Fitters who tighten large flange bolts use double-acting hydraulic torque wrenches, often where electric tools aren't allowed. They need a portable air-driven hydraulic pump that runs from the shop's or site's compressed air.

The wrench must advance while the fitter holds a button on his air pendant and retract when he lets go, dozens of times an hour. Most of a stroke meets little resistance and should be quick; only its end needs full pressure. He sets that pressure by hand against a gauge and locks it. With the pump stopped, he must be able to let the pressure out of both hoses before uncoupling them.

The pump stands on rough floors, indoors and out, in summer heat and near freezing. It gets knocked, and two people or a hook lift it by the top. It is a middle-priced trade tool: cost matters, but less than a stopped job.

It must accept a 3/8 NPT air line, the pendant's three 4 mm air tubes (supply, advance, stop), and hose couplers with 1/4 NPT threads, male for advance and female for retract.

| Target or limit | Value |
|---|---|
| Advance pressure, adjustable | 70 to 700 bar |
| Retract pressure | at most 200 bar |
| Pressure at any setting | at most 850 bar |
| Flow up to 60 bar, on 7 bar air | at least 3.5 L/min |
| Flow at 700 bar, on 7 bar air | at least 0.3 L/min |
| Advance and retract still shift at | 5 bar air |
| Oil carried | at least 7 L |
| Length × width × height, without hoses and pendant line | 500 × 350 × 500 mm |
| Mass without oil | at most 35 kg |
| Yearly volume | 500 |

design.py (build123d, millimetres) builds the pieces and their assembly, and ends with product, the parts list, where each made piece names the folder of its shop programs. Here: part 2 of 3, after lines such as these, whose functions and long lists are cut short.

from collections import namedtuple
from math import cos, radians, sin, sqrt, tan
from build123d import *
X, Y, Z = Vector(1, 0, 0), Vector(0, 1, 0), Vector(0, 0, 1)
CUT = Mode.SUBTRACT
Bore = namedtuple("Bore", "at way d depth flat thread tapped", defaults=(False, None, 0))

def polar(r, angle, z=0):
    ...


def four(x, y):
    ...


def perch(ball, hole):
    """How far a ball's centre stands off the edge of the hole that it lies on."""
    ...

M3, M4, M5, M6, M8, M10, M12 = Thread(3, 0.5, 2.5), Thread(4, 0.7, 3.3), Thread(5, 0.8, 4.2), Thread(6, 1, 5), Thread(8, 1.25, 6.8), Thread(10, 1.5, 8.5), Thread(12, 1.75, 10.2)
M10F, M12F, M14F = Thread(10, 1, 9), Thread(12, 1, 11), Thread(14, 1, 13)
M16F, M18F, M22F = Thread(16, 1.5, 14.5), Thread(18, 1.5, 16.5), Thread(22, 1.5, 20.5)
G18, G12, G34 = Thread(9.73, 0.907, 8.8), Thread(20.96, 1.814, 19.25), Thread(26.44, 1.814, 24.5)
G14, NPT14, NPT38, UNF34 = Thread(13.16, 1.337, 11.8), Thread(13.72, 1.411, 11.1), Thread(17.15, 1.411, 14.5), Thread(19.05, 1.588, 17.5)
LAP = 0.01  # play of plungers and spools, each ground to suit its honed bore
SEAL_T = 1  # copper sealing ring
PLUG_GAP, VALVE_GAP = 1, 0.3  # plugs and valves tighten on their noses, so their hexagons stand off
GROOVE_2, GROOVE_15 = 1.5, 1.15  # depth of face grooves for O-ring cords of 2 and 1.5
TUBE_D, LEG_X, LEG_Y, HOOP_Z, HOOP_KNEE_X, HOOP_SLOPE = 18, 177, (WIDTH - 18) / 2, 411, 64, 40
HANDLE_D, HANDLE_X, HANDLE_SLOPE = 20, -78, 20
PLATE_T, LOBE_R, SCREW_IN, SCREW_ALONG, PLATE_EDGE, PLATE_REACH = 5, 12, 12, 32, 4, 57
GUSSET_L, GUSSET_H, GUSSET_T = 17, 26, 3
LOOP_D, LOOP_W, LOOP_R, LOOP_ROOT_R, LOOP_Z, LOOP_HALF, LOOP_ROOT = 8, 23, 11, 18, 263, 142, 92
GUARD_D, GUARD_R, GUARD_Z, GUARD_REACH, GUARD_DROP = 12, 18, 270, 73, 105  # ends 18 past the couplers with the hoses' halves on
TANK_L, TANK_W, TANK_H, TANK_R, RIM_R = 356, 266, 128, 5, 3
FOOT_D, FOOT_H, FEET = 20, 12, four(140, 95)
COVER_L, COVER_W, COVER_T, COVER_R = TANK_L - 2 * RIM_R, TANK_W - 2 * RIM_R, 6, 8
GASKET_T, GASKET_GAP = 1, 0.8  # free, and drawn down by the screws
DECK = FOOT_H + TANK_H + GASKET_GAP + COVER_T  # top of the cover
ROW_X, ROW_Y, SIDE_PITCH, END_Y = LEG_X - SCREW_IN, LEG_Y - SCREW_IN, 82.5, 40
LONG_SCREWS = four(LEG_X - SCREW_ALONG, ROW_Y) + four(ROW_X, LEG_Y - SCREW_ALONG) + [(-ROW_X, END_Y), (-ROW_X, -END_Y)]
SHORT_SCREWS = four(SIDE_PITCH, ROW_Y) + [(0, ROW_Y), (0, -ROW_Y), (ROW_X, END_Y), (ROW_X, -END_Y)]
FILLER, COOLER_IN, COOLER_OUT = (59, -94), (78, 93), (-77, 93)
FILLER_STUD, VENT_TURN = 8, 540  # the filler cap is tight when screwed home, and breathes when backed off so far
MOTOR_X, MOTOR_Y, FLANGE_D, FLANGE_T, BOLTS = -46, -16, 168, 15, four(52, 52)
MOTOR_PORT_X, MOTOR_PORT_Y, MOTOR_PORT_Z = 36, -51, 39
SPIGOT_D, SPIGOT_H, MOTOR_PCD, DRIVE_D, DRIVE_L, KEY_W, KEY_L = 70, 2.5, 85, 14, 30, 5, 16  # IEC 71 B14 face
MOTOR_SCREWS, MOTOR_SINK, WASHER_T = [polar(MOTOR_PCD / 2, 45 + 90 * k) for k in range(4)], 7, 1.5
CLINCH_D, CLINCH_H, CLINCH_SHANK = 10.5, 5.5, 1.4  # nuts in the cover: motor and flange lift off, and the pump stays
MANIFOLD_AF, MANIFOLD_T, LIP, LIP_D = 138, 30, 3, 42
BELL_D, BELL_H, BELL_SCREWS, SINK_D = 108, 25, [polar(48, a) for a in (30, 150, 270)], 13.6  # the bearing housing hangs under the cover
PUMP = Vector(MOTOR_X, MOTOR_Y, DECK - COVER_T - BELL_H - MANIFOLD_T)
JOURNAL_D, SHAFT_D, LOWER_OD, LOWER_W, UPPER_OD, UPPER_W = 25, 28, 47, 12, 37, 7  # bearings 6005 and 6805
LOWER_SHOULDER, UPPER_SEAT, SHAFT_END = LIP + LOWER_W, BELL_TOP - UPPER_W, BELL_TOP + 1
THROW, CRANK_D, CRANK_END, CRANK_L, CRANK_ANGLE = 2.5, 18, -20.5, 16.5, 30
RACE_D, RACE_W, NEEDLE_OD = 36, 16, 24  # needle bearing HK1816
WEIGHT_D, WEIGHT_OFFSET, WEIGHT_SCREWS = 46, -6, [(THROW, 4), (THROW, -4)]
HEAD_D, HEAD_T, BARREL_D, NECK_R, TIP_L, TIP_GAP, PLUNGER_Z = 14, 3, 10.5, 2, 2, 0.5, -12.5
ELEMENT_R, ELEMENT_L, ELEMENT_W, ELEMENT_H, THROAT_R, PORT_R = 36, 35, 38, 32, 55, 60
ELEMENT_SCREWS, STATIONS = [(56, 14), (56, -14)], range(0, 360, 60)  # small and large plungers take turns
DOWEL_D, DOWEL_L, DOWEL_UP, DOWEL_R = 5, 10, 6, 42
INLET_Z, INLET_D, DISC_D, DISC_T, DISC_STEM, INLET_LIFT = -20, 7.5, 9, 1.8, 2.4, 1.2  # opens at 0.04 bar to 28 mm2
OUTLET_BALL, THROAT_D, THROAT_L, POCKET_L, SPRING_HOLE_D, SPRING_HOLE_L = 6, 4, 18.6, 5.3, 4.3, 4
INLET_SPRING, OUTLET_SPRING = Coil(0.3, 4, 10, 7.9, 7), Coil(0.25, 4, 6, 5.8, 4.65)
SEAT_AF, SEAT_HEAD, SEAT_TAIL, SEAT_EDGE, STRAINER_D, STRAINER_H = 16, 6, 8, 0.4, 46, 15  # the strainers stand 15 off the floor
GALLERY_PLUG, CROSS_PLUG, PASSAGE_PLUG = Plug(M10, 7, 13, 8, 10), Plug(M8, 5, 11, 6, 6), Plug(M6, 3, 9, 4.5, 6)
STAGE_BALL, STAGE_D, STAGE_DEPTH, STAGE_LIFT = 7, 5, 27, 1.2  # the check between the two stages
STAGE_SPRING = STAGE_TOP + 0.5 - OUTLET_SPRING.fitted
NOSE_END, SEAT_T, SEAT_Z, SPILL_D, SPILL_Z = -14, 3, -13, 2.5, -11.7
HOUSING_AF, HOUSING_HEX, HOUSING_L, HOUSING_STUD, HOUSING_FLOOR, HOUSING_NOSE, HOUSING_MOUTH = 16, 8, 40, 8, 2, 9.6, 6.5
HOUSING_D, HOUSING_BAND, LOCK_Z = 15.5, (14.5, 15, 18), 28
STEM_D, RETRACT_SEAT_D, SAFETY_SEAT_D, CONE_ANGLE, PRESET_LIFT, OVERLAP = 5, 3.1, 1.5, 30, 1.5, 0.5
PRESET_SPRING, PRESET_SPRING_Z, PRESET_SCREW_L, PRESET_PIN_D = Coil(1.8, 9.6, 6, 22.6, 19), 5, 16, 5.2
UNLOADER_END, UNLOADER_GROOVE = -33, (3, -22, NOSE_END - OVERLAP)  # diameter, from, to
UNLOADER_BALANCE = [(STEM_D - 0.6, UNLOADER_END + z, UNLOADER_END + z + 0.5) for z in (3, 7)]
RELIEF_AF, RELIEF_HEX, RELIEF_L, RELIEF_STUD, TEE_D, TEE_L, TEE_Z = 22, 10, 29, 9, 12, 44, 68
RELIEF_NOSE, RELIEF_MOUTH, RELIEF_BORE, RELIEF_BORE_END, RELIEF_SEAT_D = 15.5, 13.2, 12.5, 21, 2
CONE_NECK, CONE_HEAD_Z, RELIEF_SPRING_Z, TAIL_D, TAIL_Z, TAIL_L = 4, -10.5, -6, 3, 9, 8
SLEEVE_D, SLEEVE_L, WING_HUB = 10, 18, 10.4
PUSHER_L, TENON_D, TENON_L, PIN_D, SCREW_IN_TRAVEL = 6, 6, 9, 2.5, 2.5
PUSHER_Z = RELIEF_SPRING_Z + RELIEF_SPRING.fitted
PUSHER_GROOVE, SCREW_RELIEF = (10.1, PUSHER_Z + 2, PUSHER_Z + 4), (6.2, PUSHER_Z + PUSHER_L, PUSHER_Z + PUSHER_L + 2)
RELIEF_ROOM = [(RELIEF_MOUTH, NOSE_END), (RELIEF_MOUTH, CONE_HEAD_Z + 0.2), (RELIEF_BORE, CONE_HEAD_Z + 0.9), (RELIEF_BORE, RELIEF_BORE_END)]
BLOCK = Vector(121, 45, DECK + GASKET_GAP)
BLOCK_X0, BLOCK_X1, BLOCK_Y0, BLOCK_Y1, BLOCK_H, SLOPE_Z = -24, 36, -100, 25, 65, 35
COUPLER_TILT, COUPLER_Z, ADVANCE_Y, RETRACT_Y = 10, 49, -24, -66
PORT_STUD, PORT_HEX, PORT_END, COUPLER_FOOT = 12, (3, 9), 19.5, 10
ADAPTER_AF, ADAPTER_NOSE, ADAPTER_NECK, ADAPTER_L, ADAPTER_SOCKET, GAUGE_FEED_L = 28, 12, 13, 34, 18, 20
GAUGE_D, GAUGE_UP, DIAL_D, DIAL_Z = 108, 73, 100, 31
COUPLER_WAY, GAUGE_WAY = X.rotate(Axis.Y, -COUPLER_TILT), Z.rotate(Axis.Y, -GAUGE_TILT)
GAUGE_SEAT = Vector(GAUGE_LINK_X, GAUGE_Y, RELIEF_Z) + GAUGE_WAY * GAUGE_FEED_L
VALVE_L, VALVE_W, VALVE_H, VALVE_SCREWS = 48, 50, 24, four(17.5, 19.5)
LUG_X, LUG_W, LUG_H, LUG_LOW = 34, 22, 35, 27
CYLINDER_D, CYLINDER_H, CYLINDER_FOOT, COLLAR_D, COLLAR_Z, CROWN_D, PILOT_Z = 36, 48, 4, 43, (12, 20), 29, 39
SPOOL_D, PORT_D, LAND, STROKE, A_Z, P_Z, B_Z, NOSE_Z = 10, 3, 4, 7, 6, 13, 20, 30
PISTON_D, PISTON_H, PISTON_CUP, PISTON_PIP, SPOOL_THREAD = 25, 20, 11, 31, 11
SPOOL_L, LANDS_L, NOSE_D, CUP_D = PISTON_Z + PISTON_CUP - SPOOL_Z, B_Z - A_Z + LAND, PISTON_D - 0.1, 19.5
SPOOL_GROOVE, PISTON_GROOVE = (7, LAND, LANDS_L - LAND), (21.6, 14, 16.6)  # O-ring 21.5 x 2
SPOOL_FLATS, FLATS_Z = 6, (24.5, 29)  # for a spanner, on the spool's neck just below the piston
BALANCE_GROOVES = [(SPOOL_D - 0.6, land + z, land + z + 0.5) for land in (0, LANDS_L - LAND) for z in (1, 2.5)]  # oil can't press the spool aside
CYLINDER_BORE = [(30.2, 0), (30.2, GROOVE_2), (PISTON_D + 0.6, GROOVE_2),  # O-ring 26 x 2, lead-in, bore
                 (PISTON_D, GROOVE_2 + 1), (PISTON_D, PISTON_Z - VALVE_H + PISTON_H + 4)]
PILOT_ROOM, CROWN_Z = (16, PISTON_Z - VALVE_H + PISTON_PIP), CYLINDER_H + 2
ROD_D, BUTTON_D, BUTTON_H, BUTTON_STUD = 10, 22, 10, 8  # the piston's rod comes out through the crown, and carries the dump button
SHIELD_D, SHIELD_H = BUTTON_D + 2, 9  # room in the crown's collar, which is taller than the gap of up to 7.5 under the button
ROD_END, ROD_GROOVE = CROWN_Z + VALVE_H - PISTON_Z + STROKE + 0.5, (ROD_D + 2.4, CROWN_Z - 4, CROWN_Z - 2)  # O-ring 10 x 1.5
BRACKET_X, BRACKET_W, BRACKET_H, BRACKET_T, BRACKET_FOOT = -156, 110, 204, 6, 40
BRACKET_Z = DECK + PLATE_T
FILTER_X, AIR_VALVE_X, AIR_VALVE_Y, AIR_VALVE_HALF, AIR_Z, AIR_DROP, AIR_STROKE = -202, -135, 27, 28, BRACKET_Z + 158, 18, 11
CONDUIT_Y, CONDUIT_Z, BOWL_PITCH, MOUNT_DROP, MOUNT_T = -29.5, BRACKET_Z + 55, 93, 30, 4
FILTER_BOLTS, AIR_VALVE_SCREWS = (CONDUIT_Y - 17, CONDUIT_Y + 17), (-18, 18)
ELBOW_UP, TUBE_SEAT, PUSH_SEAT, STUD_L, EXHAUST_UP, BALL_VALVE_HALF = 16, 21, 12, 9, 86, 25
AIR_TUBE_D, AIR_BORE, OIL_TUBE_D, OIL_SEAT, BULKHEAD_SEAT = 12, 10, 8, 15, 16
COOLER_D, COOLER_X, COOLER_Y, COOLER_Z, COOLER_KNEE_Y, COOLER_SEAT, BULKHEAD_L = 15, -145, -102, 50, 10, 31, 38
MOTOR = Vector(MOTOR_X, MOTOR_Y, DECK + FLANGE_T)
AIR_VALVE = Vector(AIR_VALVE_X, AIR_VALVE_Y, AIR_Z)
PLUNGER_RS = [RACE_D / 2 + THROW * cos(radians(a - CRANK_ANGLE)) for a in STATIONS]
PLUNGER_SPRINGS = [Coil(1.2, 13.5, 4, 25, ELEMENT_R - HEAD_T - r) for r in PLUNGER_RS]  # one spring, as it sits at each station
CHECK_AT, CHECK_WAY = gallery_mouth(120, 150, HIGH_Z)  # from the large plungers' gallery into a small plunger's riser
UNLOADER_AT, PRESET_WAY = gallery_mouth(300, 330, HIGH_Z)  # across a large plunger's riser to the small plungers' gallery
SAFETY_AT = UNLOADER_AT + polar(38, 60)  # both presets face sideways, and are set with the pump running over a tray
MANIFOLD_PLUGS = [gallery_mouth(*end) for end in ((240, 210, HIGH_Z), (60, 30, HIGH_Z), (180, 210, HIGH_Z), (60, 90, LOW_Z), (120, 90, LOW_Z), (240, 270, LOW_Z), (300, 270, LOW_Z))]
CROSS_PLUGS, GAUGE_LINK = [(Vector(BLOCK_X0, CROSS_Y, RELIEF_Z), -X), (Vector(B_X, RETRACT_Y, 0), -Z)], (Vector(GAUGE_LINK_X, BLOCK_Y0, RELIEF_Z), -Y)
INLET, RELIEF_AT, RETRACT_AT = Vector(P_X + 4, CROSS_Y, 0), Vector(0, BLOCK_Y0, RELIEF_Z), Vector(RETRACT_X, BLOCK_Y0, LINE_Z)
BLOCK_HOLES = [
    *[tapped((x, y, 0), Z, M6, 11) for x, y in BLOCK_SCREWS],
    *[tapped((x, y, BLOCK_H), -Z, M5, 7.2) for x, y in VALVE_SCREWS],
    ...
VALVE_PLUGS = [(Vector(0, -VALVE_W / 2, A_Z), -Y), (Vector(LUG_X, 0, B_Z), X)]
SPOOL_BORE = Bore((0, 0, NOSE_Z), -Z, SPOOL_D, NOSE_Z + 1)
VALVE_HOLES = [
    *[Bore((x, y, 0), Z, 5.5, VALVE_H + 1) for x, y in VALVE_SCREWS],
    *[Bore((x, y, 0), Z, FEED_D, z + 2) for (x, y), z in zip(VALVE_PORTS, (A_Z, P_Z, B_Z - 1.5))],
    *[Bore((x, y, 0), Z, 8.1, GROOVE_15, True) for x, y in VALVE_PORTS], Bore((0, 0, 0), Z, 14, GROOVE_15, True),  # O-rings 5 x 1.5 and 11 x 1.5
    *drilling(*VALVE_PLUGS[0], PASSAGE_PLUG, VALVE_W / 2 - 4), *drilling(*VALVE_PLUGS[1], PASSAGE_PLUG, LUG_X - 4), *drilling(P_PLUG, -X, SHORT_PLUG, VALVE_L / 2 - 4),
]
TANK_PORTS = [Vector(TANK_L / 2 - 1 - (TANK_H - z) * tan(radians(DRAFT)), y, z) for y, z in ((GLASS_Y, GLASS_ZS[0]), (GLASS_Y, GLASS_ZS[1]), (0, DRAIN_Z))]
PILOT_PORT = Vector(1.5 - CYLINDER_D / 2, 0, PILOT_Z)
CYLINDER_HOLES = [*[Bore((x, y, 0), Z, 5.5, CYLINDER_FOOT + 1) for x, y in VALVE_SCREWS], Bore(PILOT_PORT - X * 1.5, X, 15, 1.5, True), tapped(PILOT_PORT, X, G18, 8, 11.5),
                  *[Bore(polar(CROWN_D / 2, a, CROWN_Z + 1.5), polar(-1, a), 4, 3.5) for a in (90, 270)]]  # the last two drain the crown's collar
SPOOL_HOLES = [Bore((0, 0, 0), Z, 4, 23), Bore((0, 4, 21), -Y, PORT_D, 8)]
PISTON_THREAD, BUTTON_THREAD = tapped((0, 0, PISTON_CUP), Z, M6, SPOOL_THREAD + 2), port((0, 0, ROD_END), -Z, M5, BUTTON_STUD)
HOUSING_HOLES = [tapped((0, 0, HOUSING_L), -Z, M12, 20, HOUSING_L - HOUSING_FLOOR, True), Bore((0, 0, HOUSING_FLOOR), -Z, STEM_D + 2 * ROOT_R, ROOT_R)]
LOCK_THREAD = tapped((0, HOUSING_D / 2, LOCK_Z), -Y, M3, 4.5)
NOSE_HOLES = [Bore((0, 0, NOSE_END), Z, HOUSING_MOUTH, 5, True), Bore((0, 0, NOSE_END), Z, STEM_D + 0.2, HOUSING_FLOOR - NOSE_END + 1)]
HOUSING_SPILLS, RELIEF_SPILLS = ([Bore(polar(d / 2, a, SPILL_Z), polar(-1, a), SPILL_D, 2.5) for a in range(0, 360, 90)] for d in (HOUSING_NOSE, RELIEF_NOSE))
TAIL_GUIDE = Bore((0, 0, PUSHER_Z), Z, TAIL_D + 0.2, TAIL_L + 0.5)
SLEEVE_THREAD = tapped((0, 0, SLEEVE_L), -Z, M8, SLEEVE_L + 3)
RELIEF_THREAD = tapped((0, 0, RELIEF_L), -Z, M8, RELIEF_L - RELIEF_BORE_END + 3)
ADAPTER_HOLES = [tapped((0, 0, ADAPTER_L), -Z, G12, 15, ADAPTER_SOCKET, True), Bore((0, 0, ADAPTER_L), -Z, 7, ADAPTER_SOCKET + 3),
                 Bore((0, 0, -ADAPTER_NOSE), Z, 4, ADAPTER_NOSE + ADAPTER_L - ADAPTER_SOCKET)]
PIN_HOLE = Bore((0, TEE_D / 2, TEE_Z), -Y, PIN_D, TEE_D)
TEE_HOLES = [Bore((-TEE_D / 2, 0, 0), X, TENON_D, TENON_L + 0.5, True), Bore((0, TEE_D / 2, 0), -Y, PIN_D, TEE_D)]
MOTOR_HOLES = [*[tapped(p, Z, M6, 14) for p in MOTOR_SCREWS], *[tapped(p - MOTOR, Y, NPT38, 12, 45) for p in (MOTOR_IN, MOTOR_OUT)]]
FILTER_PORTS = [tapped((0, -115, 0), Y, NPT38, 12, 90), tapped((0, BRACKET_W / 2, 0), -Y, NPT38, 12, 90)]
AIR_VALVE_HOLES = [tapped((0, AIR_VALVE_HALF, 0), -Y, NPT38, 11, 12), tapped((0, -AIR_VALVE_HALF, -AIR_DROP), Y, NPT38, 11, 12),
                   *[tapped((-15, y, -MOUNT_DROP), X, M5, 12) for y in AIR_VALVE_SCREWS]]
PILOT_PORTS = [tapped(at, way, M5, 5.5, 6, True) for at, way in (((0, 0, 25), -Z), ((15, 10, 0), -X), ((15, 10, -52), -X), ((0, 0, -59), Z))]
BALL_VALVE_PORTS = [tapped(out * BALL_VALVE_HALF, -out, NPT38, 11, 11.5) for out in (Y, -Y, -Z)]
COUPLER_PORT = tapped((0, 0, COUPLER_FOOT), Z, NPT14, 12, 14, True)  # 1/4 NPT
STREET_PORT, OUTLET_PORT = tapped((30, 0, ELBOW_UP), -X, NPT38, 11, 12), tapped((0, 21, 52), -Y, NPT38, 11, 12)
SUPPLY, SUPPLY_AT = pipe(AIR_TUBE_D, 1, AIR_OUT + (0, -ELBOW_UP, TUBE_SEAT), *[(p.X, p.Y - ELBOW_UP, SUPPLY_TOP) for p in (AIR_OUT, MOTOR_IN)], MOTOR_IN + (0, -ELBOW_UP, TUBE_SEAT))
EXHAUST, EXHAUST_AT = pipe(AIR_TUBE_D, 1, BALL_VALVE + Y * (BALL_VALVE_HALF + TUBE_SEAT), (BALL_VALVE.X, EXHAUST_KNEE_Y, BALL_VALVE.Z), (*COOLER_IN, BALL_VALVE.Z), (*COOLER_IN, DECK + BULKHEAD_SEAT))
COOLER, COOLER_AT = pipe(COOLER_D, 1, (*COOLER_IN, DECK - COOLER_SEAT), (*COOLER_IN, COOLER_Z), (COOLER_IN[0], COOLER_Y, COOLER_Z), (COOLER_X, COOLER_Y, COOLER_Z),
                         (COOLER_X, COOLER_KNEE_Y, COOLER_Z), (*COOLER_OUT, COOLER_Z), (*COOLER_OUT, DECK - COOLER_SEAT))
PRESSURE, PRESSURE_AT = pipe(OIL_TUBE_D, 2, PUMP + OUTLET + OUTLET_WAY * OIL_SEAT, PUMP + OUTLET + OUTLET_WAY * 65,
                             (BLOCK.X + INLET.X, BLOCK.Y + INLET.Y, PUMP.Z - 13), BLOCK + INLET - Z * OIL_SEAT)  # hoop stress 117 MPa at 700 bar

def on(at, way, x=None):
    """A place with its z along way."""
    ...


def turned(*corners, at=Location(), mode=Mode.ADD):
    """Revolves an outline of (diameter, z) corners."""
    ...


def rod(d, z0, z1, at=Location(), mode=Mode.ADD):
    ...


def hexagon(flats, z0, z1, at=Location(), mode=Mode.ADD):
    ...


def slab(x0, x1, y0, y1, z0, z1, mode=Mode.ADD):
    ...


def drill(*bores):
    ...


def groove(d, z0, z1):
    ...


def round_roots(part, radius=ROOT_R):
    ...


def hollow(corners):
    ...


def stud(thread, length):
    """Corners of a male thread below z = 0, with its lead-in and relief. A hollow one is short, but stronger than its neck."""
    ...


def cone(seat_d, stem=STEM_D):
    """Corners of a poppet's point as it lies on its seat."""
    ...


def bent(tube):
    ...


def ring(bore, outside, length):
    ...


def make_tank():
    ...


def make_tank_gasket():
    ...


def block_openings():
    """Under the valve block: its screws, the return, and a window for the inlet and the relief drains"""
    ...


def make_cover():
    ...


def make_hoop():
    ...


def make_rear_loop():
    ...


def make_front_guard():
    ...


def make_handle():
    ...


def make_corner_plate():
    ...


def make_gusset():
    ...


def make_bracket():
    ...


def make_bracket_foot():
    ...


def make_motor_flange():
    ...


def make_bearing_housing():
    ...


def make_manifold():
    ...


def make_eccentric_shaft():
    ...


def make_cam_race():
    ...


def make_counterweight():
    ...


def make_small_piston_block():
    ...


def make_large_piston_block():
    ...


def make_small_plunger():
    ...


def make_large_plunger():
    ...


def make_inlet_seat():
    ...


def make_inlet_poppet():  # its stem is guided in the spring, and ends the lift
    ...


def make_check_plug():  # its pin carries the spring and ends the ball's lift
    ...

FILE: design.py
# Pressure valves

def make_spring_housing():
    with BuildPart() as part:
        turned(*stud(M12F, HOUSING_STUD), (HOUSING_D, 0), (HOUSING_D, HOUSING_L - 0.5), (HOUSING_D - 1, HOUSING_L), (0, HOUSING_L))
        rod(HOUSING_NOSE, NOSE_END, -HOUSING_STUD)
        hexagon(HOUSING_AF, 0, HOUSING_HEX)
        groove(*HOUSING_BAND)
        drill(*HOUSING_HOLES, *NOSE_HOLES, *HOUSING_SPILLS, LOCK_THREAD)
    return part.part


def valve_seat(d, nose, mouth):  # its step centres it in the valve's nose
    with BuildPart() as part:
        turned((d, NOSE_END - SEAT_T), (nose, NOSE_END - SEAT_T), (nose, NOSE_END), (mouth - 0.1, NOSE_END), (mouth - 0.1, SEAT_Z), (d, SEAT_Z))
    return part.part


def make_safety_seat():
    return valve_seat(SAFETY_SEAT_D, HOUSING_NOSE, HOUSING_MOUTH)


def make_retract_seat():
    return valve_seat(RETRACT_SEAT_D, HOUSING_NOSE, HOUSING_MOUTH)


def make_relief_seat():
    return valve_seat(RELIEF_SEAT_D, RELIEF_NOSE, RELIEF_MOUTH)


def spring_head(underside):
    """Corners of the head that takes a preset spring, with the pin that ends the lift on the set screw."""
    top = PRESET_SPRING_Z + PRESET_SPRING.fitted - PRESET_LIFT
    return (9.5, underside), (9.5, PRESET_SPRING_Z), (PRESET_PIN_D, PRESET_SPRING_Z), (PRESET_PIN_D, top - 0.5), (PRESET_PIN_D - 1, top), (0, top)


def poppet(seat_d):
    with BuildPart() as part:
        turned(*cone(seat_d), (STEM_D, HOUSING_FLOOR + 1), *spring_head(HOUSING_FLOOR + 1))
        round_roots(part)
    return part.part


def make_safety_poppet():
    return poppet(SAFETY_SEAT_D)


def make_retract_poppet():
    return poppet(RETRACT_SEAT_D)


def make_unloader_spool():  # high pressure lifts its end, and its groove then spills the large plungers' oil
    with BuildPart() as part:
        turned((0, UNLOADER_END), (STEM_D - LAP, UNLOADER_END), (STEM_D - LAP, HOUSING_FLOOR), *spring_head(HOUSING_FLOOR))
        round_roots(part)
        chamfer(part.edges().sort_by(Axis.Z)[0], 0.3)
        for cut in (UNLOADER_GROOVE, *UNLOADER_BALANCE):
            groove(*cut)
    return part.part


def make_relief_body():
    with BuildPart() as part:
        turned(*stud(M18F, RELIEF_STUD), (20, 0), (20, RELIEF_L - 1), (18, RELIEF_L), (0, RELIEF_L))
        rod(RELIEF_NOSE, NOSE_END, -RELIEF_STUD)
        hexagon(RELIEF_AF, 0, RELIEF_HEX)
        drill(RELIEF_THREAD, *RELIEF_SPILLS)
        hollow(RELIEF_ROOM)
    return part.part


def make_relief_cone():  # its head is a damping piston in the body's bore, and its tail runs in the adjusting screw
    head, end = RELIEF_BORE - 0.2, TAIL_Z + TAIL_L
    with BuildPart() as part:
        turned(*cone(RELIEF_SEAT_D, CONE_NECK), (CONE_NECK, CONE_HEAD_Z), (head, CONE_HEAD_Z), (head, RELIEF_SPRING_Z), (7, RELIEF_SPRING_Z), (7, TAIL_Z), (0, TAIL_Z))
        round_roots(part)
        turned((0, TAIL_Z), (TAIL_D, TAIL_Z), (TAIL_D, end - 0.3), (TAIL_D - 0.6, end), (0, end))
    return part.part


def make_adjusting_screw():
    shoulder = TEE_Z - TEE_D / 2
    with BuildPart() as part:
        rod(RELIEF_BORE - 0.1, PUSHER_Z, PUSHER_Z + PUSHER_L)  # the pusher keeps the screw from coming out
        turned((0, PUSHER_Z), (M8.d, PUSHER_Z), (M8.d, shoulder - 1), (TENON_D - 0.05, shoulder), (TENON_D - 0.05, shoulder + TENON_L), (0, shoulder + TENON_L))
        groove(*PUSHER_GROOVE)  # O-ring 10 x 1.5
        groove(*SCREW_RELIEF)
        drill(PIN_HOLE, TAIL_GUIDE)
    return part.part


def make_stop_sleeve():  # meets the wing nut at the highest setting
    with BuildPart() as part:
        rod(SLEEVE_D, 0, SLEEVE_L)
        chamfer(part.edges().filter_by(GeomType.CIRCLE), 0.2)
        drill(SLEEVE_THREAD)
    return part.part


def make_tee_handle():
    with BuildPart() as part:
        Cylinder(TEE_D / 2, TEE_L)
        chamfer(part.edges().filter_by(GeomType.CIRCLE), 0.8)
        drill(*TEE_HOLES)
    return part.part


# Valve block and directional valve

def make_valve_block():
    top_x = BLOCK_X1 - (BLOCK_H - SLOPE_Z) * tan(radians(COUPLER_TILT))
    with BuildPart() as part:
        with BuildSketch(Plane.XZ.offset(-BLOCK_Y1)):
            Polygon((BLOCK_X0, 0), (BLOCK_X1, 0), (BLOCK_X1, SLOPE_Z), (top_x, BLOCK_H), (BLOCK_X0, BLOCK_H), align=None)
        extrude(amount=BLOCK_Y1 - BLOCK_Y0)
        drill(*BLOCK_HOLES)
    return part.part


def make_block_gasket():
    with BuildPart() as part:
        with BuildSketch():
            with Locations((BLOCK_X0, BLOCK_Y0)):
                RectangleRounded(BLOCK_X1 - BLOCK_X0, BLOCK_Y1 - BLOCK_Y0, 2, align=Align.MIN)
            block_openings()
        extrude(amount=GASKET_T)
    return part.part


def make_gauge_adapter():
    with BuildPart() as part:
        turned(*stud(M12F, ADAPTER_NOSE), (16, 0), (16, ADAPTER_NECK), (0, ADAPTER_NECK))
        hexagon(ADAPTER_AF, ADAPTER_NECK, ADAPTER_L)
        drill(*ADAPTER_HOLES)  # G1/2 gauge socket to EN 837
    return part.part


def make_valve_body():
    with BuildPart() as part:
        slab(-VALVE_L / 2, VALVE_L / 2, -VALVE_W / 2, VALVE_W / 2, 0, VALVE_H)
        with BuildSketch(Plane.XZ):
            Polygon((VALVE_L / 2, 0), (LUG_X, 0), (LUG_X, LUG_LOW), (LUG_X + LUG_LOW - LUG_H, LUG_H), (VALVE_L / 2, LUG_H), align=None)
        extrude(amount=VALVE_W / 2, both=True)
        with BuildSketch():  # the lug's roots keep the cutter's radius
            with Locations(*[(VALVE_L / 2 + 15, side * (LUG_W / 2 + 15)) for side in (1, -1)]):
                RectangleRounded(30, 30, 8.5)
        extrude(amount=LUG_H, mode=CUT)
        rod(NOSE_D, VALVE_H, NOSE_Z)  # centres the air cylinder and stops its piston
        drill(SPOOL_BORE, *VALVE_HOLES)
    return part.part


def make_spool():  # up: P to B, A to tank; down: P to A, B to tank through the hollow
    with BuildPart() as part:
        rod(SPOOL_D - LAP, 0, LANDS_L)
        for cut in (SPOOL_GROOVE, *BALANCE_GROOVES):
            groove(*cut)
        rod(SPOOL_D - 2, LANDS_L, SPOOL_L)
        for y in (SPOOL_FLATS / 2, -SPOOL_D / 2):
            slab(-SPOOL_D, SPOOL_D, y, y + (SPOOL_D - SPOOL_FLATS) / 2, *FLATS_Z, CUT)
        turned(*stud(M6, SPOOL_THREAD), (0, 0), at=on((0, 0, SPOOL_L), -Z))
        drill(*SPOOL_HOLES)
    return part.part


def make_air_piston():
    d = PISTON_D - 0.3
    with BuildPart() as part:
        turned((0, 0), (d, 0), (d, PISTON_H - 1), (d - 1, PISTON_H), (ROD_D + 3, PISTON_H), (ROD_D + 3, PISTON_PIP),
               (ROD_D, PISTON_PIP), (ROD_D, ROD_END - 1), (ROD_D - 1, ROD_END), (0, ROD_END))
        groove(*PISTON_GROOVE)
        rod(CUP_D, 0, PISTON_CUP, mode=CUT)
        drill(PISTON_THREAD, BUTTON_THREAD)
    return part.part


def make_dump_button():  # pressed with the motor stopped, it shifts the spool and lets the retract hose down
    with BuildPart() as part:
        turned(*stud(M5, BUTTON_STUD), (BUTTON_D - 1, 0), (BUTTON_D, 0.5), (BUTTON_D, BUTTON_H - 0.5), (BUTTON_D - 1, BUTTON_H), (0, BUTTON_H))
    return part.part


def make_air_cylinder():
    with BuildPart() as part:
        with BuildSketch():
            RectangleRounded(VALVE_L - 2, VALVE_W, 4)
        extrude(amount=CYLINDER_FOOT)
        turned((0, 0), (CYLINDER_D, 0), (CYLINDER_D, CYLINDER_H - 1), (CYLINDER_D - 2, CYLINDER_H), (CROWN_D, CYLINDER_H),
               (CROWN_D, CROWN_Z + SHIELD_H - 0.5), (CROWN_D - 1, CROWN_Z + SHIELD_H), (0, CROWN_Z + SHIELD_H))
        rod(COLLAR_D, *COLLAR_Z)
        hollow(CYLINDER_BORE)
        hollow([(PILOT_ROOM[0], 0), PILOT_ROOM, (ROD_D + 0.3, PILOT_ROOM[1]), (ROD_D + 0.3, CROWN_Z), (SHIELD_D, CROWN_Z), (SHIELD_D, CROWN_Z + SHIELD_H)])
        rod(*ROD_GROOVE, mode=CUT)
        drill(*CYLINDER_HOLES)
    return part.part


# Tubes and springs

def make_supply_tube():
    return bent(SUPPLY)


def make_exhaust_tube():
    return bent(EXHAUST)


def make_cooling_loop():
    return bent(COOLER)


def make_pressure_tube():
    return bent(PRESSURE)


def make_spring(coil):
    return ring(coil.outer - 2 * coil.wire, coil.outer, coil.fitted)


# Bought units

def make_air_motor():
    with BuildPart() as part:
        with BuildSketch() as rib:
            Circle(64)
            Polygon((-61, -19), (-48, MOTOR_PORT_Y), (48, MOTOR_PORT_Y), (61, -19), align=None)
        for z, high in ((24, 4), (35, 7), (49, 7)):
            extrude(Pos(0, 0, z) * rib.sketch, high)
        rod(120, 24, 56)
        slab(-48, 48, MOTOR_PORT_Y, 0, 24, 56)
        slab(-64, 64, -70, MOTOR_PORT_Y, 0, 60, CUT)
        rod(109, 0, 73, Pos(0, 4))
        turned((0, 73), (50, 73), (50, 95), (44, 95), (44, 98), (35, 98), (35, 105), (0, 105))
        turned((33, 0), (33, -SPIGOT_H), (SPIGOT_D - 0.04, -SPIGOT_H), (SPIGOT_D - 0.04, 0))
        rod(80, 24, 56, Pos(0, 4), CUT)  # the crescent chamber, without its vanes
        rod(DRIVE_D + 0.05, 0, 90, mode=CUT)
        drill(*MOTOR_HOLES)
    return part.part


def make_key():
    with BuildPart() as part:
        with BuildSketch(on((DRIVE_D / 2 - 3, 0, -14), X, Z)):
            SlotOverall(KEY_L, KEY_W)
        extrude(amount=KEY_W)
    return part.part


def make_motor_rotor():
    with BuildPart() as part:
        rod(DRIVE_D, -DRIVE_L, 89.9)
        rod(71.8, 24.05, 55.95)
        add(make_key(), mode=CUT)
    return part.part


def make_filter_lubricator():  # without its element and the bowls' rooms
    wall, filter_y, oiler_y = BRACKET_X - FILTER_X, CONDUIT_Y - BOWL_PITCH / 2, CONDUIT_Y + BOWL_PITCH / 2
    with BuildPart() as part:
        slab(-17, 17, -115, BRACKET_W / 2, -14, 14)
        for y in (filter_y, oiler_y):
            turned((0, -14), (70, -14), (70, -36), (68, -36), (68, -128), (66, -128), (66, -133), (0, -133), at=Pos(0, y))
        turned((0, -133), (17, -133), (17, -139), (12, -139), (12, -158), (16, -158), (16, -161), (0, -161), at=Pos(0, filter_y))  # water drain
        hexagon(14, -156, -146, Pos(0, filter_y))
        rod(31, 14, 25, Pos(0, 22))  # drip dome
        rod(15, 25, 39, Pos(0, 22))
        fillet(part.edges().sort_by(Axis.Z)[-1], 7)
        with BuildSketch(on((17, CONDUIT_Y, 0), X, Y)):  # wall mount
            Polygon((3, -38), (11, 11), (8, 14), (-8, 14), (-11, 11), (-3, -38), align=None)
        extrude(amount=wall - 17)
        slab(wall - MOUNT_T, wall, CONDUIT_Y - 25, CONDUIT_Y + 25, -38, -22)
        drill(*FILTER_PORTS, *[Bore((wall, y, -MOUNT_DROP), -X, 6.6, MOUNT_T, True) for y in FILTER_BOLTS])
    return part.part


def make_air_valve():
    with BuildPart() as part:
        slab(-15, 15, -AIR_VALVE_HALF, AIR_VALVE_HALF, -44, 16)
        slab(-14.5, 15, 0.5 - AIR_VALVE_HALF, AIR_VALVE_HALF - 0.5, -59, 25)  # pilot caps and their screws
        for place in four(9, 22.5):
            turned((7, 22), (8, 22), (8, 25), (7, 25), at=Pos(place), mode=CUT)
            hexagon(3, 22, 25, Pos(place), CUT)
        rod(12, -52, 18, mode=CUT)
        drill(*AIR_VALVE_HOLES, *PILOT_PORTS, *[Bore(h.at, h.way, 10, AIR_VALVE_HALF - 1) for h in AIR_VALVE_HOLES[:2]])
    return part.part


def make_air_spool():
    with BuildPart() as part:
        turned((0, -52), (11.96, -52), (11.96, -35), (5, -35), (5, -7), (11.96, -7), (11.96, 7), (0, 7))
    return part.part


def make_ball_valve():
    with BuildPart() as part:
        Box(25, 30, 25)
        fillet(part.edges().filter_by(Axis.Y), 3)
        for port in BALL_VALVE_PORTS:
            hexagon(20, 0, 13, on(port.at, port.way))
        rod(14, 0, 16, on((0, 0, 0), -X))
        rod(18, -8, 8, on((0, 0, 0), -X), CUT)
        rod(8, 0, 16, on((0, 0, 0), -X), CUT)
        drill(*BALL_VALVE_PORTS, *[Bore(h.at, h.way, 9, 19) for h in BALL_VALVE_PORTS])
    return part.part


def make_exhaust_lever():
    with BuildPart() as part:
        turned((0, -7.95), (17.95, -7.95), (17.95, 7.95), (7.95, 7.95), (7.95, 24), (0, 24), at=on((0, 0, 0), -X))
        hexagon(11, 19, 23, on((0, 0, 0), -X))
        with BuildSketch(Plane.XZ):
            Polygon((-16.1, -8), (-16.1, 12), (-27, 33), (-27, 70), (-30, 70), (-30, 32), (-19, 11), (-19, -8), align=None)
        extrude(amount=7, both=True)
        fillet(part.edges().filter_by(Axis.X).group_by(Axis.Z)[-1], 5)
        slab(-19, -16.1, 0, 11, -8, -3)  # stop tab
        drill(Bore(Y * 10, -Y, 9, 12), Bore(Z * -10, Z, 8.5, 11))  # L port: motor to cooling loop, or to the front muffler
    return part.part

def make_muffler():
    with BuildPart() as part:
        turned((0, -STUD_L), (NPT38.d, -STUD_L), (NPT38.d, 17), (44, 17), (44, 43), (42, 44), (38, 44), (38, 43), (0, 43))
        hexagon(19, 3, 15)
        turned((0, -STUD_L), (11, -STUD_L), (11, 19), (40, 19), (40, 42), (0, 42), mode=CUT)
        with BuildSketch(Pos(0, 0, 42) * Rot(0, 0, 45)):  # mesh
            with Locations(*[p for p in GridLocations(4, 4, 9, 9).local_locations if p.position.length < 17.5]):
                Rectangle(2.6, 2.6)
        extrude(amount=1, mode=CUT)
    return part.part


def make_gauge():  # without its window and movement
    stem = on((0, -GAUGE_UP, 0), Y, X)
    with BuildPart() as part:
        turned((0, -22), (GAUGE_D - 4, -22), (GAUGE_D, -20), (GAUGE_D, 16), (GAUGE_D + 2, 16), (GAUGE_D + 2, 33), (GAUGE_D - 2, 36), (96, 36),
               (96, DIAL_Z), (DIAL_D, DIAL_Z), (DIAL_D, DIAL_Z - 1), (0, DIAL_Z - 1))
        rod(31, 18.5, 25, stem)
        hexagon(22, 8, 22, stem)
        turned((0, 2 - ADAPTER_SOCKET), (17.5, 2 - ADAPTER_SOCKET), (17.5, -12), (G12.d, -12), (G12.d, 8), (0, 8), at=stem)
        rod(6, -1 - ADAPTER_SOCKET, 0, stem)  # centring spigot to EN 837
        rod(3, -1 - ADAPTER_SOCKET, 30, stem, CUT)
        turned((0, 10), (6, 10), (6, 13), (3, 13), (3, DIAL_Z), (0, DIAL_Z), mode=CUT)
    return part.part


def make_gauge_dial():
    with BuildPart() as part:
        turned((4, DIAL_Z - 1), (DIAL_D, DIAL_Z - 1), (DIAL_D, DIAL_Z), (4, DIAL_Z))
        with BuildSketch(Plane.XY.offset(DIAL_Z)):  # a tick every 20 bar, a long one every 100
            with PolarLocations(39.5, 51, -45, 270, endpoint=True):
                Rectangle(5, 0.8)
            with PolarLocations(37.5, 11, -45, 270, endpoint=True):
                Rectangle(9, 1.4)
        extrude(amount=-0.4, mode=CUT)
    return part.part


def make_gauge_needle():
    with BuildPart() as part:
        turned((0, 10.05), (5.9, 10.05), (5.9, 12.95), (2.95, 12.95), (2.95, DIAL_Z + 1), (7, DIAL_Z + 1), (7, DIAL_Z + 3), (0, DIAL_Z + 3))
        with BuildSketch(Pos(0, 0, DIAL_Z + 1.5) * Rot(0, 0, 225)):
            Polygon((0, -2), (35, -0.4), (35, 0.4), (0, 2), align=None)
        extrude(amount=1)
    return part.part


def make_port_nipple():
    with BuildPart() as part:
        rod(G14.d, -PORT_STUD, 0)
        rod(19, 0, PORT_HEX[0])
        hexagon(27, *PORT_HEX)
        rod(NPT14.d, PORT_HEX[1], PORT_END)
        rod(5, -PORT_STUD, PORT_END, mode=CUT)
    return part.part


def coupler(*outline):  # without the poppet that shuts it when uncoupled
    with BuildPart() as part:
        turned((5, COUPLER_FOOT), *outline)
        drill(COUPLER_PORT)
    return part.part


def ribbed(d, root, z0, pitch, count):
    return [corner for k in range(count) for z in [z0 + k * pitch] for corner in ((root, z), (d, z + 0.6), (d, z + pitch - 0.6))] + [(root, z0 + count * pitch)]


def make_male_coupler():
    with BuildPart() as part:
        add(coupler(*ribbed(31, 29.5, COUPLER_FOOT, 5, 3), (28, 25.5), (30, 26.5), (30, 32), (28, 33), (18, 33), (18, 46), (15, 48), (5, 48)))
        with BuildSketch(Plane.XY.offset(25.5)):  # straight knurl
            with PolarLocations(15, 36):
                Rectangle(1, 1, rotation=45)
        extrude(amount=7.5, mode=CUT)
    return part.part


def make_female_coupler():
    with BuildPart() as part:
        hexagon(22, 19, 29)
        rod(20, 19, 29, mode=CUT)
        add(coupler((21, COUPLER_FOOT), (21, 32), *ribbed(32, 30, 32, 6.5, 4), (19, 58), (19, 44), (5, 44)))
        with BuildSketch(Plane.XY.offset(58)):  # notches round the mouth
            with PolarLocations(15, 16):
                Circle(1.5)
        extrude(amount=-1.5, mode=CUT)
    return part.part


def make_sight_glass():
    with BuildPart() as part:
        turned((15, -9), (G12.d, -9), (G12.d, 0), (31, 0), (31, 6), (15, 6))
        hexagon(27, 6, 10.5)
        turned((0, 0), (15, 0), (15, 7), (22, 7), (22, 11), (0, 11), mode=CUT)
    return part.part


def make_sight_window():
    with BuildPart() as part:
        rod(22, 7, 12)
        fillet(part.edges().sort_by(Axis.Z)[-1], 1.4)
    return part.part


def make_drain_plug():
    with BuildPart() as part:
        turned((0, -10), (UNF34.d, -10), (UNF34.d, 0), (25, 0), (25, 10), (0, 10))
        hexagon(19, 10, 19)
    return part.part


def make_filler_cap():
    with BuildPart() as part:
        turned((0, -FILLER_STUD), (G34.d, -FILLER_STUD), (G34.d, 0), (32, 0), (32, 3), (40, 3), (40, 7), (44, 7), (44, 18), (0, 18))
        fillet(part.edges().sort_by(Axis.Z)[-1], 2)
        drill(Bore((0, 0, -FILLER_STUD), Z, 18, 20, True), Bore((0, 20, -1.5), -Y, 2, 15))  # the breather lies under the seal
    return part.part


def make_foot():
    with BuildPart() as part:
        rod(FOOT_D, -FOOT_H, 0)
        fillet(part.edges().sort_by(Axis.Z)[0], 1.5)
        rod(M6.d, 0, 8)
    return part.part


def make_conduit():  # it goes on to the two-button pendant
    with BuildPart() as part:
        turned((11, -14), (M16F.d, -14), (M16F.d, 0), (19, 0), *ribbed(22, 19, 8, 3, 45), (16, 143), (16, 8), (11, 8))
        hexagon(20, 0, 7)
        rod(11, 0, 7, mode=CUT)
    return part.part


# Bought fittings, drawn without their cutting rings, captive seals and swivels

LEG = on((0, 0, ELBOW_UP), X, Z)


def elbow_body():
    rod(NPT38.d, -STUD_L, 0)
    hexagon(18, 0, 5)
    slab(-8, 8, -8, 8, 5, ELBOW_UP + 8)


def elbow_bore(seat):
    rod(AIR_BORE + 1, -STUD_L, ELBOW_UP + 5.5, mode=CUT)
    turned((0, 0), (AIR_BORE, 0), (AIR_BORE, seat), (AIR_TUBE_D, seat), (AIR_TUBE_D, 40), (0, 40), at=LEG, mode=CUT)


def tube_nut(seat, at=Location()):
    turned((0, 6), (15.5, 6), (15.5, seat - 7), (21, seat - 7), (21, seat), (14, seat + 14), (14, seat + 18), (0, seat + 18), at=at)
    hexagon(22, seat, seat + 14, at)


def make_tube_elbow():
    with BuildPart() as part:
        elbow_body()
        tube_nut(TUBE_SEAT, LEG)
        elbow_bore(TUBE_SEAT)
    return part.part


def make_push_in_elbow():
    with BuildPart() as part:
        elbow_body()
        turned((0, 8), (21, 8), (21, 23), (17, 24), (17, 28), (23, 28), (23, 30), (0, 30), at=LEG)
        elbow_bore(PUSH_SEAT)
    return part.part


def make_street_elbow():
    with BuildPart() as part:
        elbow_body()
        turned((0, 8), (15.5, 8), (15.5, 13), (21, 13), (21, 30), (0, 30), at=LEG)
        elbow_bore(TUBE_SEAT)
        drill(STREET_PORT)
    return part.part


NIPPLE_L = EXHAUST_UP - BALL_VALVE_HALF - STREET_PORT.at[0]


def make_nipple():
    with BuildPart() as part:
        rod(NPT38.d, -STUD_L, NIPPLE_L + STUD_L)
        hexagon(19, 5, NIPPLE_L - 5)
        rod(AIR_BORE, -STUD_L, NIPPLE_L + STUD_L, mode=CUT)
    return part.part


def make_tube_union():
    with BuildPart() as part:
        rod(NPT38.d, -STUD_L, 4)
        hexagon(19, 4, 11)
        tube_nut(TUBE_SEAT)
        rod(AIR_BORE, -STUD_L, TUBE_SEAT, mode=CUT)
        rod(AIR_TUBE_D, TUBE_SEAT, 40, mode=CUT)
    return part.part


def bulkhead_foot(bore, top):  # tube end 15L to ISO 8434-1
    rod(M22F.d, -BULKHEAD_L, 0)
    hexagon(30, 0, 6)
    hollow([(COOLER_D, -BULKHEAD_L), (COOLER_D, -COOLER_SEAT), (bore, -COOLER_SEAT), (bore, top)])


def make_bulkhead_union():
    with BuildPart() as part:
        tube_nut(BULKHEAD_SEAT)
        bulkhead_foot(AIR_BORE, BULKHEAD_SEAT)
        rod(AIR_TUBE_D, BULKHEAD_SEAT, 40, mode=CUT)
    return part.part


def make_bulkhead_elbow():
    with BuildPart() as part:
        rod(18, 6, 41)
        slab(-11, 11, -11, 21, 41, 63)
        bulkhead_foot(12, 52)
        drill(OUTLET_PORT, Bore(OUTLET_PORT.at, -Y, 13, 28, True))
    return part.part


def make_loop_nut():
    with BuildPart() as part:
        hexagon(27, -8, 9)
        hollow([(COOLER_D + 0.2, -8), (COOLER_D + 0.2, -4), (M22F.d, -4), (M22F.d, 9)])
    return part.part


def make_oil_union():  # 8S to ISO 8434-1
    with BuildPart() as part:
        rod(G14.d, -PORT_STUD, 0)
        rod(18.9, 0, 2)
        hexagon(19, 2, 10)
        rod(M16F.d, 10, 14)
        hexagon(19, 14, 30)
        hollow([(5, -PORT_STUD), (5, OIL_SEAT), (OIL_TUBE_D, OIL_SEAT), (OIL_TUBE_D, 30)])
    return part.part


def make_pilot_elbow():
    with BuildPart() as part:
        turned((0, -4), (M5.d, -4), (M5.d, 0), (8, 0), (8, 14), (6, 16), (0, 16))
        hexagon(9, 0, 6)
        turned((0, 0), (7.5, 0), (7.5, 5), (9.5, 5), (9.5, 13), (7, 13), (7, 15), (9.5, 15), (9.5, 16), (4, 16), (4, 6), (0, 6), at=on((0, 0, 11), X))
        drill(Bore((0, 0, -4), Z, 2.5, 17), Bore((6, 0, 11), -X, 2, 6))
    return part.part


def make_pilot_union():
    with BuildPart() as part:
        turned((0, -6), (G18.d, -6), (G18.d, 0), (10, 8), (10, 14), (7, 14), (7, 16), (12, 16), (12, 18), (0, 18))
        hexagon(12, 0, 10)
        turned((0, -6), (2.5, -6), (2.5, 6), (4, 6), (4, 18), (0, 18), mode=CUT)
    return part.part


def make_strainer():
    with BuildPart() as part:
        turned((G14.d, 0), (STRAINER_D, 0), (STRAINER_D, STRAINER_H), (0, STRAINER_H), (0, STRAINER_H - 0.6), (STRAINER_D - 1.2, STRAINER_H - 0.6),
               (STRAINER_D - 1.2, 1), (18, 1), (18, SEAT_TAIL), (G14.d, SEAT_TAIL))
        for a in range(0, 360, 45):
            rod(9, STRAINER_H - 1, STRAINER_H, Pos(polar(15, a)), CUT)
            rod(10, -2, 0, on(polar(STRAINER_D / 2, a, STRAINER_H / 2), polar(1, a)), CUT)
    return part.part


# Standard parts

def make_cap_screw(d, length):
    head, key = {4: (7, 3), 5: (8.5, 4), 6: (10, 5)}[d]
    with BuildPart() as part:
        turned((0, -length), (d, -length), (d, 0), (head, 0), (head, 0.9 * d), (0.9 * head, d), (0, d))
        hexagon(key, 0.45 * d, d, mode=CUT)
    return part.part


def make_sunk_screw():
    with BuildPart() as part:
        turned((0, -40), (M6.d, -40), (M6.d, -3.72), (13.44, 0), (0, 0))
        hexagon(4, -2.6, 0, mode=CUT)
    return part.part


def make_clinch_nut():
    with BuildPart() as part:
        turned((M8.d, -CLINCH_SHANK), (CLINCH_D, -CLINCH_SHANK), (CLINCH_D, 0), (12.7, 0), (12.7, CLINCH_H), (M8.d, CLINCH_H))
    return part.part


def make_hex_bolt(d, length):
    flats, head = {6: (10, 4), 8: (13, 5.3)}[d]
    with BuildPart() as part:
        rod(d, -length, 0)
        hexagon(flats, 0, head)
    return part.part


def make_set_screw(d, length):
    with BuildPart() as part:
        rod(d, -length, 0)
        hexagon(d / 2, -0.39 * length, 0, mode=CUT)
    return part.part


def make_lock_nut(thread, flats, high):
    with BuildPart() as part:
        hexagon(flats, 0, high)
        rod(thread.d, 0, high, mode=CUT)
    return part.part


def make_dowel():
    with BuildPart() as part:
        rod(DOWEL_D, 0, DOWEL_L)
        chamfer(part.edges().filter_by(GeomType.CIRCLE), 0.5)
    return part.part


def make_wing_nut():
    with BuildPart() as part:
        with BuildSketch(Plane.XZ):
            Polygon((6, 3), (15.6, WING_HUB), (20, 18.4), (13.6, 2 * WING_HUB), (6, WING_HUB), align=None)
            mirror(about=Plane.YZ)
        extrude(amount=1.6, both=True)
        turned((M8.d, 0), (16, 0), (12.8, WING_HUB), (M8.d, WING_HUB))
    return part.part


def make_o_ring(bore, cord):
    with BuildPart() as part:
        Torus((bore + cord) / 2, cord / 2)
    return part.part


def make_ball(d):
    with BuildPart() as part:
        Sphere(d / 2)
    return part.part


if __name__ == "__main__":
    tank, pump, block = Pos(0, 0, FOOT_H), Pos(PUMP), Pos(BLOCK)
    flange, rotor, shaft = Pos(MOTOR_X, MOTOR_Y, DECK), Pos(MOTOR) * Rot(0, 0, CRANK_ANGLE), pump * Rot(0, 0, CRANK_ANGLE)
    race = shaft * Pos(THROW, 0, CRANK_END + 0.1)
    corners = [Pos(x, y, DECK) * Rot(0, 0, 90 * k) for k, (x, y) in enumerate(four(LEG_X, LEG_Y))]
    stations = [pump * Rot(0, 0, a) for a in STATIONS]
    plungers = [s * on((r, 0, PLUNGER_Z), X) for s, r in zip(stations, PLUNGER_RS)]
    inlets = [s * on((PORT_R, 0, -ELEMENT_H - PLUG_GAP), -Z, X) for s in stations]
    stage = pump * on(CHECK_AT, CHECK_WAY, Z)
    inlet_springs = [s * Pos(PORT_R, 0, INLET_Z + DISC_T) for s in stations]
    outlet_springs = [p * Pos(0, 0, -OUTLET_SPRING.fitted) for p in (*[s * Pos(THROAT_R, 0, SPRING_HOLE_L) for s in stations], stage * Pos(0, 0, -STAGE_SPRING))]
    *presets, relief = [p * Pos(0, 0, VALVE_GAP) for p in (*[pump * on(at, PRESET_WAY, PRESET_WAY.cross(Z)) for at in (UNLOADER_AT, SAFETY_AT)], *[block * on(at, -Y, X) for at in (RETRACT_AT, RELIEF_AT)])]
    valve, filler = block * Pos(0, 0, BLOCK_H), Pos(*FILLER, DECK)
    cylinder, adapter = valve * Pos(0, 0, VALVE_H), block * on(GAUGE_SEAT + GAUGE_WAY * SEAL_T, GAUGE_WAY, Y)
    gauge = adapter * Pos(0, 0, ADAPTER_L + GAUGE_UP) * Rot(90, 0, 0)
    gallery_plugs, cross_plugs = [pump * on(*mouth) for mouth in MANIFOLD_PLUGS], [block * on(*mouth) for mouth in CROSS_PLUGS]
    passage_plugs = [block * on(*GAUGE_LINK), *[valve * on(*mouth) for mouth in VALVE_PLUGS]]
    # pilot elbows: stop signal, supply to the pendant, advance signal, and advance signal on to the oil valve
    pilots = [on(AIR_VALVE + h.at, -h.way, leg) for h, leg in zip(PILOT_PORTS, (polar(1, -55), (0, -2, -1), (0, -2, -1), polar(1, 25)))]
    pilot_union = cylinder * on(PILOT_PORT, -X)
    m6x16, m6x20, m6x40, muffler = make_cap_screw(6, 16), make_cap_screw(6, 20), make_cap_screw(6, 40), make_muffler()

    def ball(d, hole, seat):
        return Pos(0, 0, perch(d, hole) - seat) * make_ball(d)

    def plug_ball(plug):
        return ball(plug.ball, plug.bore, plug.seat)

    def plug_screw(plug):
        return Pos(0, 0, perch(plug.ball, plug.bore) + plug.ball / 2 + plug.length - plug.seat) * make_set_screw(plug.thread.d, plug.length)

    assembly = Compound(children=[
        tank * make_tank(),  # Tank-1
        *[tank * Pos(p) * make_foot() for p in FEET],  # Foot
        *[tank * on(p, X, Z) * make_sight_glass() for p in TANK_PORTS[:2]],  # Sight glass
        *[tank * on(p, X, Z) * make_sight_window() for p in TANK_PORTS[:2]],  # Sight window
        tank * on(TANK_PORTS[2], X, Z) * make_drain_plug(),  # Drain plug-1
        tank * Pos(0, 0, TANK_H + (GASKET_GAP - GASKET_T) / 2) * make_tank_gasket(),  # Tank gasket-1
        Pos(0, 0, DECK - COVER_T) * make_cover(),  # Cover-1
        *[Pos(*p, DECK) * m6x16 for p in SHORT_SCREWS],  # Cover screw
        *[Pos(*p, BRACKET_Z) * m6x20 for p in LONG_SCREWS],  # Plate screw
        filler * make_filler_cap(),  # Filler cap-1

        *[Pos(0, y, BRACKET_Z) * make_hoop() for y in (LEG_Y, -LEG_Y)],  # Hoop
        on((HANDLE_X, 0, HOOP_Z), X, Y) * make_handle(),  # Handle-1
        *[Pos(-LEG_X - TUBE_D / 2, y, LOOP_Z) * make_rear_loop() for y in (LEG_Y, -LEG_Y)],  # Rear loop
        Pos(LEG_X, 0, GUARD_Z) * make_front_guard(),  # Front guard-1
        *[c * make_corner_plate() for c in corners],  # Corner plate
        *[c * Rot(0, 0, 225) * on((TUBE_D / 2, GUSSET_T / 2, PLATE_T), -Y, X) * make_gusset() for c in corners],  # Gusset
        Pos(-ROW_X, 0, DECK) * make_bracket_foot(),  # Bracket foot-1
        on((BRACKET_X, 0, BRACKET_Z), X, Y) * make_bracket(),  # Bracket-1

        flange * make_motor_flange(),  # Motor flange-1
        flange * Pos(0, 0, GROOVE_2 / 2) * make_o_ring(56, 2),  # Inner flange O-ring-1
        flange * Pos(0, 0, GROOVE_15 / 2) * make_o_ring(160, 1.5),  # Outer flange O-ring-1
        Pos(MOTOR) * make_air_motor(),  # Air motor-1
        rotor * make_motor_rotor(),  # Motor rotor-1
        rotor * make_key(),  # Key-1
        *[flange * on(p + Z * MOTOR_SINK, -Z) * m6x20 for p in MOTOR_SCREWS],  # Motor screw
        *[flange * Pos(*p, FLANGE_T) * ring(8.2, 16, WASHER_T) for p in BOLTS],  # Flange washer
        *[flange * Pos(*p, FLANGE_T + WASHER_T) * make_hex_bolt(8, 30) for p in BOLTS],  # Flange bolt

        *[flange * on((*p, -COVER_T), -Z) * make_clinch_nut() for p in BOLTS],  # Clinch nut
        pump * make_bearing_housing(),  # Bearing housing-1

        *[flange * Pos(p) * make_sunk_screw() for p in BELL_SCREWS],  # Housing screw
        pump * make_manifold(),  # Manifold-1
        pump * Pos(0, 0, LIP) * ring(32.5, LOWER_OD, LOWER_W),  # Lower outer ring-1
        pump * Pos(0, 0, LIP) * ring(JOURNAL_D, 32, LOWER_W),  # Lower inner ring-1
        pump * Pos(0, 0, UPPER_SEAT) * ring(29.3, UPPER_OD, UPPER_W),  # Upper outer ring-1
        pump * Pos(0, 0, UPPER_SEAT) * ring(JOURNAL_D, 28.8, UPPER_W),  # Upper inner ring-1
        shaft * make_eccentric_shaft(),  # Eccentric shaft-1
        race * make_cam_race(),  # Cam race-1
        race * ring(CRANK_D, NEEDLE_OD, RACE_W),  # Needle bearing-1
        shaft * Pos(0, 0, CRANK_END - PLATE_T) * make_counterweight(),  # Counterweight-1
        *[shaft * on((*p, CRANK_END - PLATE_T), -Z) * make_cap_screw(4, 12) for p in WEIGHT_SCREWS],  # Weight screw
        *[s * Pos(DOWEL_R, 0, DOWEL_UP - DOWEL_L) * make_dowel() for s in stations[::2]],  # Dowel
        *[s * make_small_piston_block() for s in stations[::2]],  # Small piston block
        *[s * make_large_piston_block() for s in stations[1::2]],  # Large piston block
        *[p * make_small_plunger() for p in plungers[::2]],  # Small plunger
        *[p * make_large_plunger() for p in plungers[1::2]],  # Large plunger
        *[plungers[k] * Pos(0, 0, HEAD_T) * make_spring(PLUNGER_SPRINGS[k]) for k in (0, 1)],  # Plunger spring short
        *[plungers[k] * Pos(0, 0, HEAD_T) * make_spring(PLUNGER_SPRINGS[k]) for k in (2, 5)],  # Plunger spring middle
        *[plungers[k] * Pos(0, 0, HEAD_T) * make_spring(PLUNGER_SPRINGS[k]) for k in (3, 4)],  # Plunger spring long
        *[s * on((*p, -ELEMENT_H), -Z) * m6x40 for s in stations for p in ELEMENT_SCREWS],  # Piston block screw
        *[s * Pos((THROAT_R + PORT_R) / 2, 0, -GROOVE_15 / 2) * make_o_ring(12, 1.5) for s in stations],  # Outlet O-ring
        *[p * make_inlet_seat() for p in inlets],  # Inlet seat
        *[p * Pos(0, 0, SEAT_HEAD) * make_strainer() for p in inlets],  # Strainer
        *[p * Pos(0, 0, -DISC_T) * make_inlet_poppet() for p in inlet_springs],  # Inlet poppet
        *[p * make_spring(INLET_SPRING) for p in inlet_springs],  # Inlet spring
        *[s * Pos(THROAT_R, 0) * ball(OUTLET_BALL, THROAT_D, POCKET_L) for s in stations],  # Outlet ball
        stage * ball(STAGE_BALL, STAGE_D, STAGE_DEPTH),  # Stage ball-1
        *[p * make_spring(OUTLET_SPRING) for p in outlet_springs],  # Outlet spring
        stage * Pos(0, 0, PLUG_GAP) * make_check_plug(),  # Check plug-1
        *[p * plug_ball(GALLERY_PLUG) for p in gallery_plugs],  # Gallery ball
        *[p * plug_screw(GALLERY_PLUG) for p in gallery_plugs],  # Gallery plug
        *[p * plug_ball(CROSS_PLUG) for p in cross_plugs],  # Cross ball
        *[p * plug_screw(CROSS_PLUG) for p in cross_plugs],  # Cross plug

        *[p * plug_ball(PASSAGE_PLUG) for p in passage_plugs],  # Passage ball
